**Hand-over after the customer visit: small bellows vacuum suction cup**

The customer builds robot hands for a large appliance maker and faces price talks with it every year. It wants one gripper that stays unchanged for years and keeps the line running. We expect 50,000 a year.

The robot lifts small pressed and moulded parts from above, some with a thin film of mineral oil, in a hall at 10 to 50 °C.

- **Lift:** 60 g on a level face at -0.6 bar, with a safety factor of two.
- **Hold:** 5 N of straight pull on a dry, smooth plate at the same vacuum.
- **Work surface:** each part offers a smooth spot 14 mm across. Some are domed, down to a radius of 15 mm. Parts may lie up to 10 degrees out of level either way.
- **Stroke:** the vacuum itself must raise the part by 5 mm, clear of its tray, before the arm moves.
- **Holder:** G1/8 female ports to ISO 228-1, with 8 mm of full thread and a 17 mm spot face. The fitters supply a flat ring or sealant and tighten with a spanner to 3 N m.
- **Air:** a hose of 4 mm bore, up to 2 m long, feeds each port.
- **Room:** at most 25 mm below the holder's face, and 18 mm across at any point, also while working.
- **Mass:** at most 6 g, as the arm is small and carries many of them.
- **Upkeep:** when the sealing edge wears out, an operator must put the gripper right by hand at the line, without disturbing the sealed thread.

The designer's answer:

**What the part in the tray demands**

A 60 g part weighs 0.59 N, so a factor of two asks for 1.18 N. The heaviest pull is 5 N along the axis. The metal sees its worst load in fitting, at 3 N m. The difficult part is the rubber: it must give 5 mm of stroke and 10 degrees of tilt, yet keep its lip open under 5 N.

**1. A rubber cup on a separate nipple**

Rubber bonded to a threaded insert would make one piece, but a worn lip would then mean unscrewing the insert and sealing the port again. I split the gripper into a cup and a nipple. The cup snaps over a barb and pulls off by hand, while the nipple stays in the holder.

**2. One full fold, with the lip as a half fold**

A flat cup has no 5 mm of travel. Two full folds would give plenty, but the fold here takes 6.2 mm of height from waist to root. A second one would bring the reach from 22.9 to 29.1 mm, over the 25 mm allowed. One and a half folds fit: 6 mm of hexagon plus a 16.9 mm cup.

The stroke comes from the air between the rubber walls. At 4 mm from the centre line there is 0.9 mm under the lip, 0.7 mm in the outer groove and 4.1 mm in the chamber, 5.7 mm in all. A 15 mm dome rises 0.6 mm into the gap under the lip there, which leaves 5.1 mm. A fold of 5.2 mm would leave only 4.2 mm on such a dome.

At 5 mm out the sum is 5.0 mm on a flat face and about 4.7 mm on the dome, so the upper cone has to swing up about its root to finish the stroke. Its crest lies 2.8 mm from the bend at the root, which is 4.8 mm out, so even a level cone is only 15.2 mm across. That swing doesn't help at the waist itself, 3.85 mm out, where there is no groove: the sum there is 5.4 mm on a flat face but 4.7 mm on the dome. The chamber must therefore gain at least 0.3 mm of height there before release, by a taller fold that draws on the 2.1 mm left under the holder. There is no separate stop; the folds meet. The price of the height is more sway and steeper cones, at about 47 degrees; the stroke test must show that the vacuum closes them fully.

**3. The throat sets the lift, the lip sets the hold**

When the lip flattens, its cone can lie on the work and leave only the throat open to vacuum. I therefore count the lift on the throat alone. A 5 mm circle is 19.6 mm², and 0.06 N/mm² on it gives 1.18 N, with nothing left for moulding tolerance. The throat is therefore 5.4 mm, for 22.9 mm² and 1.37 N. The waist is 7.7 mm, because at 7.3 mm the lower cone would get too thin beside this throat for our mould to fill; the pull test must cover the lip root too.

The lip is 12.5 mm across, which leaves 0.75 mm a side on the 14 mm spot. Inside its 0.4 mm land the sealed circle is 11.7 mm, or 107 mm². That gives about 6.4 N for the pull-off, before the lip deforms.

Measured along the axis, the lip thickens inwards, from about 0.9 mm at the land to 1.5 mm at 4 mm from the centre. The stout root keeps it spread under the pull.

**4. A sealing cone steeper than the dome**

At the land, a dome of 15 mm radius slopes 23 degrees (sine 5.85/15). The sealing cone slopes 26 degrees, so the dome meets the land first and seals at the largest diameter. A shallower cone than the dome would touch further in and lose area.

**5. Thin cones, thick neck**

Both cones of the fold have walls of 0.8 to 0.9 mm; 0.8 mm is the least that our mould fills reliably. The crest has 1 mm. The neck is 10.5 mm across and steadies the cup sideways, so the bending stays at the root, the crest and the waist.

A 10 degree tilt moves the edge of the lip 1.1 mm up or down. The groove behind it is over 4 mm high there, so the relaxed bellows has room for it.

The rubber is NBR of 55 Shore A. Silicone is softer in the cold, but mineral oil swells it, and this hall isn't cold.

**6. A barb that grips without clamp or glue**

The neck bore is moulded at 4.6 mm and stretched 26 per cent over a 5.8 mm stem, which seals it. Below the 4 mm long stem sits a 6.5 mm head, with a step of 0.35 mm a side. Its back edge is broken by 0.1 mm so that it doesn't cut the rubber.

If the neck's grip carried nothing, 5 N on the remaining 4.7 mm² ring would be 1.1 N/mm². The grip has to share that load, so retention needs a test.

The head's 1 mm nose radius leaves a 4.5 mm tip, which enters the cup's 5.8 mm mouth easily. The neck's top bears on the hexagon and takes the push when the gripper lands.

**7. An aluminium nipple**

The nipple holds about 1.5 cm³. In brass that is 13 g, twice the limit for the whole gripper; in aluminium 6061-T6 it is 4.1 g. A moulded plastic nipple would be lighter still, but its thread would creep and let the joint slacken.

The weakest section in fitting is the 8.4 mm thread relief around the 3.5 mm bore. 3 N m on its 113 mm³ torsion modulus gives 27 N/mm² of shear. The clamping force, about 1,500 N (3 N m over 0.2 × 9.7 mm), adds 34 N/mm² of tension on 46 mm². Together that is about 60 N/mm², which is low for this alloy.

The hexagon is 14 mm across flats, with corners turned to 15.6 mm, so it sits inside the 17 mm spot face. A 17 mm hexagon would be about 19.6 mm across corners and too wide. The flat shoulder reaches 13.9 mm for the fitters' ring. The spigot is 7.5 mm long and can't bottom in 8 mm of thread.

The air bore is 3.5 mm, which leaves 1.15 mm of wall in the stem. It is narrower than the hose but only 20 mm long against up to 2 m, so the hose governs the flow.

**Making 50,000 a year**

- **Nipple:** turned from 14 mm hexagon bar in one chucking, so the flats need no milling. The thread end and bore come first, then the stem and head behind the hexagon, then parting off. The relief lets the threading tool run out. Tumbling clears the burrs.
- **Cup:** compression moulded, then tumbled to remove flash. Curing sets the pace, so output comes from the number of cavities.
  - Two jaws form the outside. Their seam stops 0.8 mm above the sealing edge.
  - A bottom plate forms the cone, land and rim, and parts 0.3 mm above the sealing edge.
  - The core is one piece through the bore, so no skin can close the air way. Its 11.4 mm disc has to leave through an opening of 5.4 mm at most, which stretches the warm rubber about 2.1 times or more.
- **Bought parts:** none. The ring or sealant, hose and valves belong to the robot. There are no cables.

**Putting it together and changing a cup**

1. Wash both pieces; inspect the lip and the bore.
2. Hold the nipple by its hexagon.
3. Wet the head with water, not grease.
4. Push the cup on squarely by its neck until it meets the hexagon. Any angle about the axis will do.
5. Tug it, then test it on a smooth plate at -0.6 bar.

At the line, the operator pulls off the old cup and pushes on a new one.

The layout shows two complete grippers, one standing on its lip and one lying on a flat. All figures here are for one.

**Check against the brief**

The fence round the arm belongs to the robot's cell and isn't in the model that follows. It must stand before the robot runs.

| Target | Verdict |
|---|---|
| 60 g, factor of two | Met: 1.37 N, factor 2.3; a throat 0.4 mm under size still gives 1.18 N, factor 2.0 |
| 5 N pull on a plate | To be tested, at the lip (about 6.4 N before it deforms) and at the barb |
| 5 mm stroke | Flat face to be tested: the air between the walls adds up to 5.4 mm at the waist and 5.0 mm at 5 mm out. Missed on a 15 mm dome, with about 4.7 mm at both: the chamber must get taller |
| 10 degrees of tilt | Room is there when relaxed, none once the folds meet; sealing to be tested |
| 15 mm dome | Land touches first; sealing to be tested |
| 14 mm spot | Met when centred: the 12.5 mm lip leaves 0.75 mm a side for placing error and spread |
| G1/8 port, 17 mm spot face | Met: 7.5 mm spigot, 15.6 mm corners |
| 3 N m | Met: about 60 N/mm² at the relief, shear and tension together, against a yield strength of at least 240 N/mm² |
| 4 mm hose | Bore 3.5 mm; evacuation time to be tested |
| 25 mm reach | Met: 22.9 mm, leaving 2.1 mm for the ring |
| 18 mm width | Met: 15.6 mm at the hexagon; the fold swells to an estimated 15.2 mm at most |
| 6 g | Met: about 5.1 g from the volumes |
| Oil, 10 to 50 °C | NBR suits both; life to be tested |
| Change by hand | Thread stays sealed; pull-off effort to be tested |
| 50,000 a year | Both processes suit it; not costed |

The weak spots are my own trade-offs. A throat 0.1 mm under size costs 4 per cent of the lift. The stroke falls short on a dome until the chamber is taller, and the pull-off has little margin, because thinner walls would help the first and harm the second. The tall fold also lets the part sway more. The load drops if the vacuum fails, so the robot must keep it on during an emergency stop. A dead pump or torn hose still drops it, so the arm needs a fence with an interlocked gate, which also stops it for a change of cup. The instructions packed with the grippers must make that fence a condition of use; they aren't in the model yet.

design.py (build123d, millimetres) builds the pieces and their assembly, and ends with product, the parts list, where each made piece names the folder of its shop programs. Its other words: bodies: what moves as one, the first standing still; joins: how the copies of a body hold; joints: a tree, each at 0 in the pose drawn; holds_by: the pair that keeps a setting, or hand, or load; order: each copy with the way it comes from, and how far; show: about six seconds of the product at work; flexes: a piece that bends as the hinge; part_of: the larger machine; yearly: how many are made in a year; spec: the ratings, loads, sizes and flows of such a product; turn: leaves its place by turning; tools: tool points with their payload.

FILE: design.py
"""Bellows suction cup, size 14, with 1.5 folds, on a G1/8 male plug-in nipple: one stands, one lies beside it."""

from math import acos, degrees, radians, tan

from build123d import *


# Nipple: z = 0 is the underside of the hexagon, where the cup bears
THREAD_D = 9.728  # ISO 228-1 G1/8 A, for the holder's port
THREAD_MINOR_D = 8.566
THREAD_PLAY = 0.05  # cut so far under size, to the middle of class A
THREAD_PITCH = 0.907
THREAD_ANGLE = 55
THREAD_LENGTH = 7.5
THREAD_CHAMFER = 0.75
RELIEF_D = 8.4
RELIEF_LENGTH = 1
RUN_OUT_ANGLE = 30
HEX_FLATS = 14  # for a 14 mm spanner, ISO 691
HEX_CORNERS = 15.6
HEX_HEIGHT = 6
HEX_FACE_D = 13.9
HEX_CHAMFER_ANGLE = 30
BORE_D = 3.5
BORE_MOUTH_D = 4
STEM_D = 5.8
STEM_LENGTH = 4
STEM_ROOT_RADIUS = 0.4
HEAD_D = 6.5
HEAD_LENGTH = 2.5
HEAD_NOSE_RADIUS = 1  # leads the head into the cup's neck
HEAD_EDGE = 0.1  # keeps the barb from cutting the rubber

# Bellows cup: z = 0 is the sealing edge of the lip
CUP_HEIGHT = 16.9
LIP_D = 12.5
LIP_RIM = 0.3  # the mould parts at the top of this rim, clear of the sealing edge
LIP_LAND = 0.4
LIP_RADIUS = 0.5  # a thinner edge does not fill
WAIST_Z = 2.8
WAIST_D = 7.7  # a stout root keeps the lip spread under the pull-off force
WAIST_RADIUS = 0.5
THROAT_Z = 2.4  # slopes the sealing cone 26 degrees, so that an R15 ball (23 degrees there) meets the land first
THROAT_D = 5.4  # 5 would do for the lift, but leaves the mould no tolerance
THROAT_RADIUS = 1.4
FOLD_Z = 6.5
FOLD_D = 13.4
FOLD_RADIUS = 1.1
CREST_WALL = 1  # thins to 0.9 on either side of the crest
CHAMBER_RADIUS = 0.5
ROOT_Z = 9
ROOT_D = 10
ROOT_RADIUS = 0.6
NECK_D = 10.5
NECK_STRAIGHT = 4
NECK_BORE_D = 4.6  # as moulded: it is stretched onto the stem and seals there
NECK_MOUTH_D = 5.8
POCKET_D = 5.6  # as moulded: it is stretched round the head
CEILING_Z = 10  # the air above and below the waist adds up to the stroke, even on an R15 dome
CEILING_RADIUS = 0.5
SEAM_WIDTH = 0.2
SEAM_HEIGHT = 0.05

# Ratings of one gripper
STROKE = 5
LIP_TILT = 10
VACUUM_BAR = -0.6
SUCTION_NEWTONS = 1.2  # the vacuum on a throat at the small end of its tolerance; 1.37 at nominal size
PULL_OFF_NEWTONS = 5
PAYLOAD_KG = round(SUCTION_NEWTONS / 9.81 / 2, 2)  # with a safety factor of 2
GRAMS = 5.1

# Places: the second gripper lies on a flat of its hexagon
STANDING_TURN = -7
STANDING_CUP_TURN = 22  # a cup may sit at any angle on its nipple
LYING_CUP_TURN = -27
LYING_LIP = (-15.9, -5.4, HEX_FLATS / 2)
LYING_HEADING = 146

NIPPLE_TOP = HEX_HEIGHT + THREAD_LENGTH
NIPPLE_TIP = -STEM_LENGTH - HEAD_LENGTH
HEX_CHAMFER = (HEX_CORNERS - HEX_FACE_D) / 2 * tan(radians(HEX_CHAMFER_ANGLE))
RUN_OUT = (THREAD_D - RELIEF_D) / 2 * tan(radians(RUN_OUT_ANGLE))
THREAD_END = HEX_HEIGHT + RELIEF_LENGTH + RUN_OUT
CATCH_Z = CUP_HEIGHT - STEM_LENGTH
FLEX_Z = (WAIST_Z + FOLD_Z) / 2
HEIGHT = CUP_HEIGHT + NIPPLE_TOP
PUSH_ON = STEM_LENGTH + HEAD_LENGTH + 1


def make_nipple():
    """Aluminium nipple: pipe thread, sealing shoulder, hexagon, and the barbed stem that carries the cup."""
    with BuildPart() as nipple:
        # Collar, chamfered on both faces
        with BuildSketch(Plane.XZ):
            Polygon((0, 0), (HEX_FACE_D / 2, 0), (HEX_CORNERS / 2, HEX_CHAMFER),
                    (HEX_CORNERS / 2, HEX_HEIGHT - HEX_CHAMFER), (HEX_FACE_D / 2, HEX_HEIGHT), (0, HEX_HEIGHT), align=None)
        revolve(axis=Axis.Z)

        # Spanner flats, those of the hexagon bar, with a turned land at each corner
        with BuildSketch():
            RegularPolygon(HEX_FLATS / 2, 6, major_radius=False)
        extrude(amount=HEX_HEIGHT, mode=Mode.INTERSECT)

        # Threaded spigot with its relief and lead chamfer
        with BuildSketch(Plane.XZ):
            Polygon((0, HEX_HEIGHT), (RELIEF_D / 2, HEX_HEIGHT), (RELIEF_D / 2, HEX_HEIGHT + RELIEF_LENGTH),
                    (THREAD_D / 2, THREAD_END), (THREAD_D / 2, NIPPLE_TOP), (0, NIPPLE_TOP), align=None)
        revolve(axis=Axis.Z)
        chamfer(ring(nipple, THREAD_D, NIPPLE_TOP), THREAD_CHAMFER)

        # Stem and retaining head
        with BuildSketch():
            Circle(STEM_D / 2)
        extrude(amount=-STEM_LENGTH)
        with BuildSketch(Plane.XY.offset(-STEM_LENGTH)):
            Circle(HEAD_D / 2)
        extrude(amount=-HEAD_LENGTH)
        fillet(ring(nipple, STEM_D, 0), STEM_ROOT_RADIUS)
        fillet(ring(nipple, HEAD_D, NIPPLE_TIP), HEAD_NOSE_RADIUS)
        chamfer(ring(nipple, HEAD_D, -STEM_LENGTH), HEAD_EDGE)

        # Air bore, countersunk at the threaded end
        with Locations((0, 0, NIPPLE_TOP)):
            CounterSinkHole(BORE_D / 2, BORE_MOUTH_D / 2, counter_sink_angle=90)
    return nipple.part


def make_bellows_cup():
    """NBR cup of 55 Shore A: thick neck, one full fold, waist, and the lip as the half fold.

    It hinges at the root, the crest and the waist. Over the stroke the lip flattens, the lower cone turns inside out,
    and the upper cone swings up about the root: the crest rises out of the lip's way and swells to 15.2 at most.
    """
    rim = Vector(LIP_D / 2 - LIP_RADIUS, LIP_RIM)
    waist = Vector(WAIST_D / 2 + WAIST_RADIUS, WAIST_Z)
    throat = Vector(THROAT_D / 2 + THROAT_RADIUS, THROAT_Z)
    fold = Vector(FOLD_D / 2 - FOLD_RADIUS, FOLD_Z)
    chamber = Vector(FOLD_D / 2 - CREST_WALL - CHAMBER_RADIUS, FOLD_Z)
    root = Vector(ROOT_D / 2 + ROOT_RADIUS, ROOT_Z)
    ceiling = Vector(POCKET_D / 2 + CEILING_RADIUS, CEILING_Z)
    with BuildPart() as cup:
        # Outside: lip, waist, fold and the slightly barrelled neck
        with BuildSketch(Plane.XZ) as outside:
            with BuildLine():
                lip = Line(*flank(rim, LIP_RADIUS, waist, -WAIST_RADIUS))
                lower = Line(*flank(waist, -WAIST_RADIUS, fold, FOLD_RADIUS))
                upper = Line(*flank(fold, FOLD_RADIUS, root, -ROOT_RADIUS))
                edge = TangentArc((LIP_D / 2, LIP_RIM), lip @ 0, tangent=(0, 1))
                TangentArc(lip @ 1, lower @ 0, tangent=lip % 1)
                TangentArc(lower @ 1, upper @ 0, tangent=lower % 1)
                blend = TangentArc(upper @ 1, (ROOT_D / 2, ROOT_Z), tangent=upper % 1)
                neck = TangentArc((NECK_D / 2, CUP_HEIGHT - NECK_STRAIGHT), blend @ 1, tangent=(0, -1))
                Polyline(neck @ 0, (NECK_D / 2, CUP_HEIGHT), (0, CUP_HEIGHT), (0, 0), (LIP_D / 2, 0), edge @ 0)
            make_face()
        revolve(axis=Axis.Z)

        # Seam of the mould's jaws, down both sides from the neck to the back of the lip
        with BuildSketch(Plane.YZ):
            add(outside.sketch_local)
            offset(amount=SEAM_HEIGHT)
            with Locations((0, CUP_HEIGHT)):
                Rectangle(FOLD_D, CUP_HEIGHT - LIP_RIM - LIP_RADIUS, align=(Align.MIN, Align.MAX), mode=Mode.INTERSECT)
            mirror(about=Plane.YZ)
        extrude(amount=SEAM_WIDTH / 2, both=True)

        # Inside: sealing cone, throat, chamber of the fold, and the pocket whose shoulder catches the head
        with BuildSketch(Plane.XZ):
            with BuildLine():
                lip = Line(*flank(Vector(LIP_D / 2 - LIP_LAND, 0), 0, throat, -THROAT_RADIUS))
                lower = Line(*flank(throat, -THROAT_RADIUS, chamber, CHAMBER_RADIUS))
                upper = Line(*flank(chamber, CHAMBER_RADIUS, ceiling, -CEILING_RADIUS))
                TangentArc(lip @ 1, lower @ 0, tangent=lip % 1)
                TangentArc(lower @ 1, upper @ 0, tangent=lower % 1)
                blend = TangentArc(upper @ 1, (POCKET_D / 2, CEILING_Z), tangent=upper % 1)
                Polyline(blend @ 1, (POCKET_D / 2, CATCH_Z), (0, CATCH_Z), (0, 0), lip @ 0)
            make_face()
        revolve(axis=Axis.Z, mode=Mode.SUBTRACT)

        # Neck bore with a lead-in for the head
        with Locations((0, 0, CUP_HEIGHT)):
            CounterSinkHole(NECK_BORE_D / 2, NECK_MOUTH_D / 2, counter_sink_angle=60)
    return cup.part


def ring(builder, d, z):
    """The round edge of diameter d at height z."""
    level = builder.edges().filter_by(GeomType.CIRCLE).filter_by_position(Axis.Z, z - 0.01, z + 0.01)
    return min(level, key=lambda edge: abs(edge.radius - d / 2))


def flank(start, start_radius, end, end_radius):
    """The ends of the straight flank between two bends, given by their centres; a radius is negative in a hollow bend."""
    span = end - start
    inward = span.normalized().rotate(Axis.Z, degrees(acos((end_radius - start_radius) / span.length)))
    return start - inward * start_radius, end - inward * end_radius


standing = Rot(Z=STANDING_TURN)
lying = Pos(LYING_LIP) * Rot(Z=LYING_HEADING) * Rot(Y=90) * Rot(Z=30)

if __name__ == "__main__":
    nipple, cup = make_nipple(), make_bellows_cup()
    assembly = Compound(children=[
        standing * Pos(Z=CUP_HEIGHT) * nipple,  # Nipple-1
        standing * Rot(Z=STANDING_CUP_TURN) * cup,  # Bellows cup-1
        lying * Pos(Z=CUP_HEIGHT) * nipple,  # Nipple-2
        lying * Rot(Z=LYING_CUP_TURN) * cup,  # Bellows cup-2
    ])

product = {
    "name": "Bellows suction cup 14, NBR, G1/8 male",
    "yearly": 50000,
    "part_of": "vacuum gripper of a handling robot",
    "pieces": {
        "Nipple": {"folder": "nipple", "material": "aluminium 6061-T6", "finish": "aluminium",
                   "threads": [{"male": True, "d": THREAD_D, "pitch": THREAD_PITCH,
                                "from": [0, 0, NIPPLE_TOP], "to": [0, 0, THREAD_END]}]},
        "Bellows cup": {"folder": "bellows_cup", "material": "rubber NBR", "finish": "black rubber"},
    },
    "bodies": {"lip": ["Bellows cup-1"], "nipple": ["Nipple-1"]},
    "joins": [["Bellows cup-1", "Nipple-1", "snap"], ["Bellows cup-2", "Nipple-2", "snap"]],
    # No drives, cables or boards: the host's vacuum closes the bellows until its folds meet, and the rubber opens it
    # The folds bend all along and tilt every way
    "joints": [{"name": "bellows", "type": "turn-slide", "on": "lip", "moves": "nipple",
                "at": [0, 0, FLEX_Z], "axis": [0, 0, -1], "about": [0, 1, 0],
                "range": {"slide": [0, STROKE], "turn": [-LIP_TILT, LIP_TILT]},
                "flexes": "Bellows cup-1", "holds_by": "load"}],
    "tools": [{"on": "Bellows cup-1", "at": [0, 0, 0], "payload_kg": PAYLOAD_KG}],
    # Each nipple is held by its hexagon, and the cup is pushed over the wetted head by its neck
    "order": [
        {"group": "standing gripper", "steps": [
            {"put": ["Nipple-1"]},
            {"put": ["Bellows cup-1"], "from": [0, 0, -1], "travel": PUSH_ON}]},
        {"put": ["@standing gripper"], "from": [0, 0, 1], "travel": HEIGHT},
        {"group": "lying gripper", "steps": [
            {"put": ["Nipple-2"]},
            {"put": ["Bellows cup-2"], "from": list(-Plane(lying).z_dir), "travel": PUSH_ON}]},
        {"put": ["@lying gripper"], "from": [0, 0, 1], "travel": HEIGHT},
    ],
    "show": [
        {"move": {"bellows.turn": LIP_TILT}, "seconds": 0.7},
        {"move": {"bellows.turn": -LIP_TILT}, "seconds": 1.1},
        {"move": {"bellows.turn": 0}, "seconds": 0.7},
        {"move": {"bellows.slide": STROKE}, "seconds": 1.5},
        {"move": {"bellows.slide": STROKE}, "seconds": 0.5},
        {"move": {"bellows.slide": 0}, "seconds": 1.5},
    ],
    "spec": {
        "grams": 2 * GRAMS,  # both grippers
        "mates": [["Nipple-1", "G1/8"], ["Nipple-2", "G1/8"]],  # sealed by the installer's flat ring or sealant
        "loads": [{"on": "Nipple-1", "newtons": PULL_OFF_NEWTONS, "way": [0, 0, 1], "at": [0, 0, HEIGHT]}],
        "flows": [{"of": "air", "bar": VACUUM_BAR, "in": [0, 0, WAIST_Z], "out": [0, 0, HEIGHT - 1], "bore": BORE_D}],
    },
}
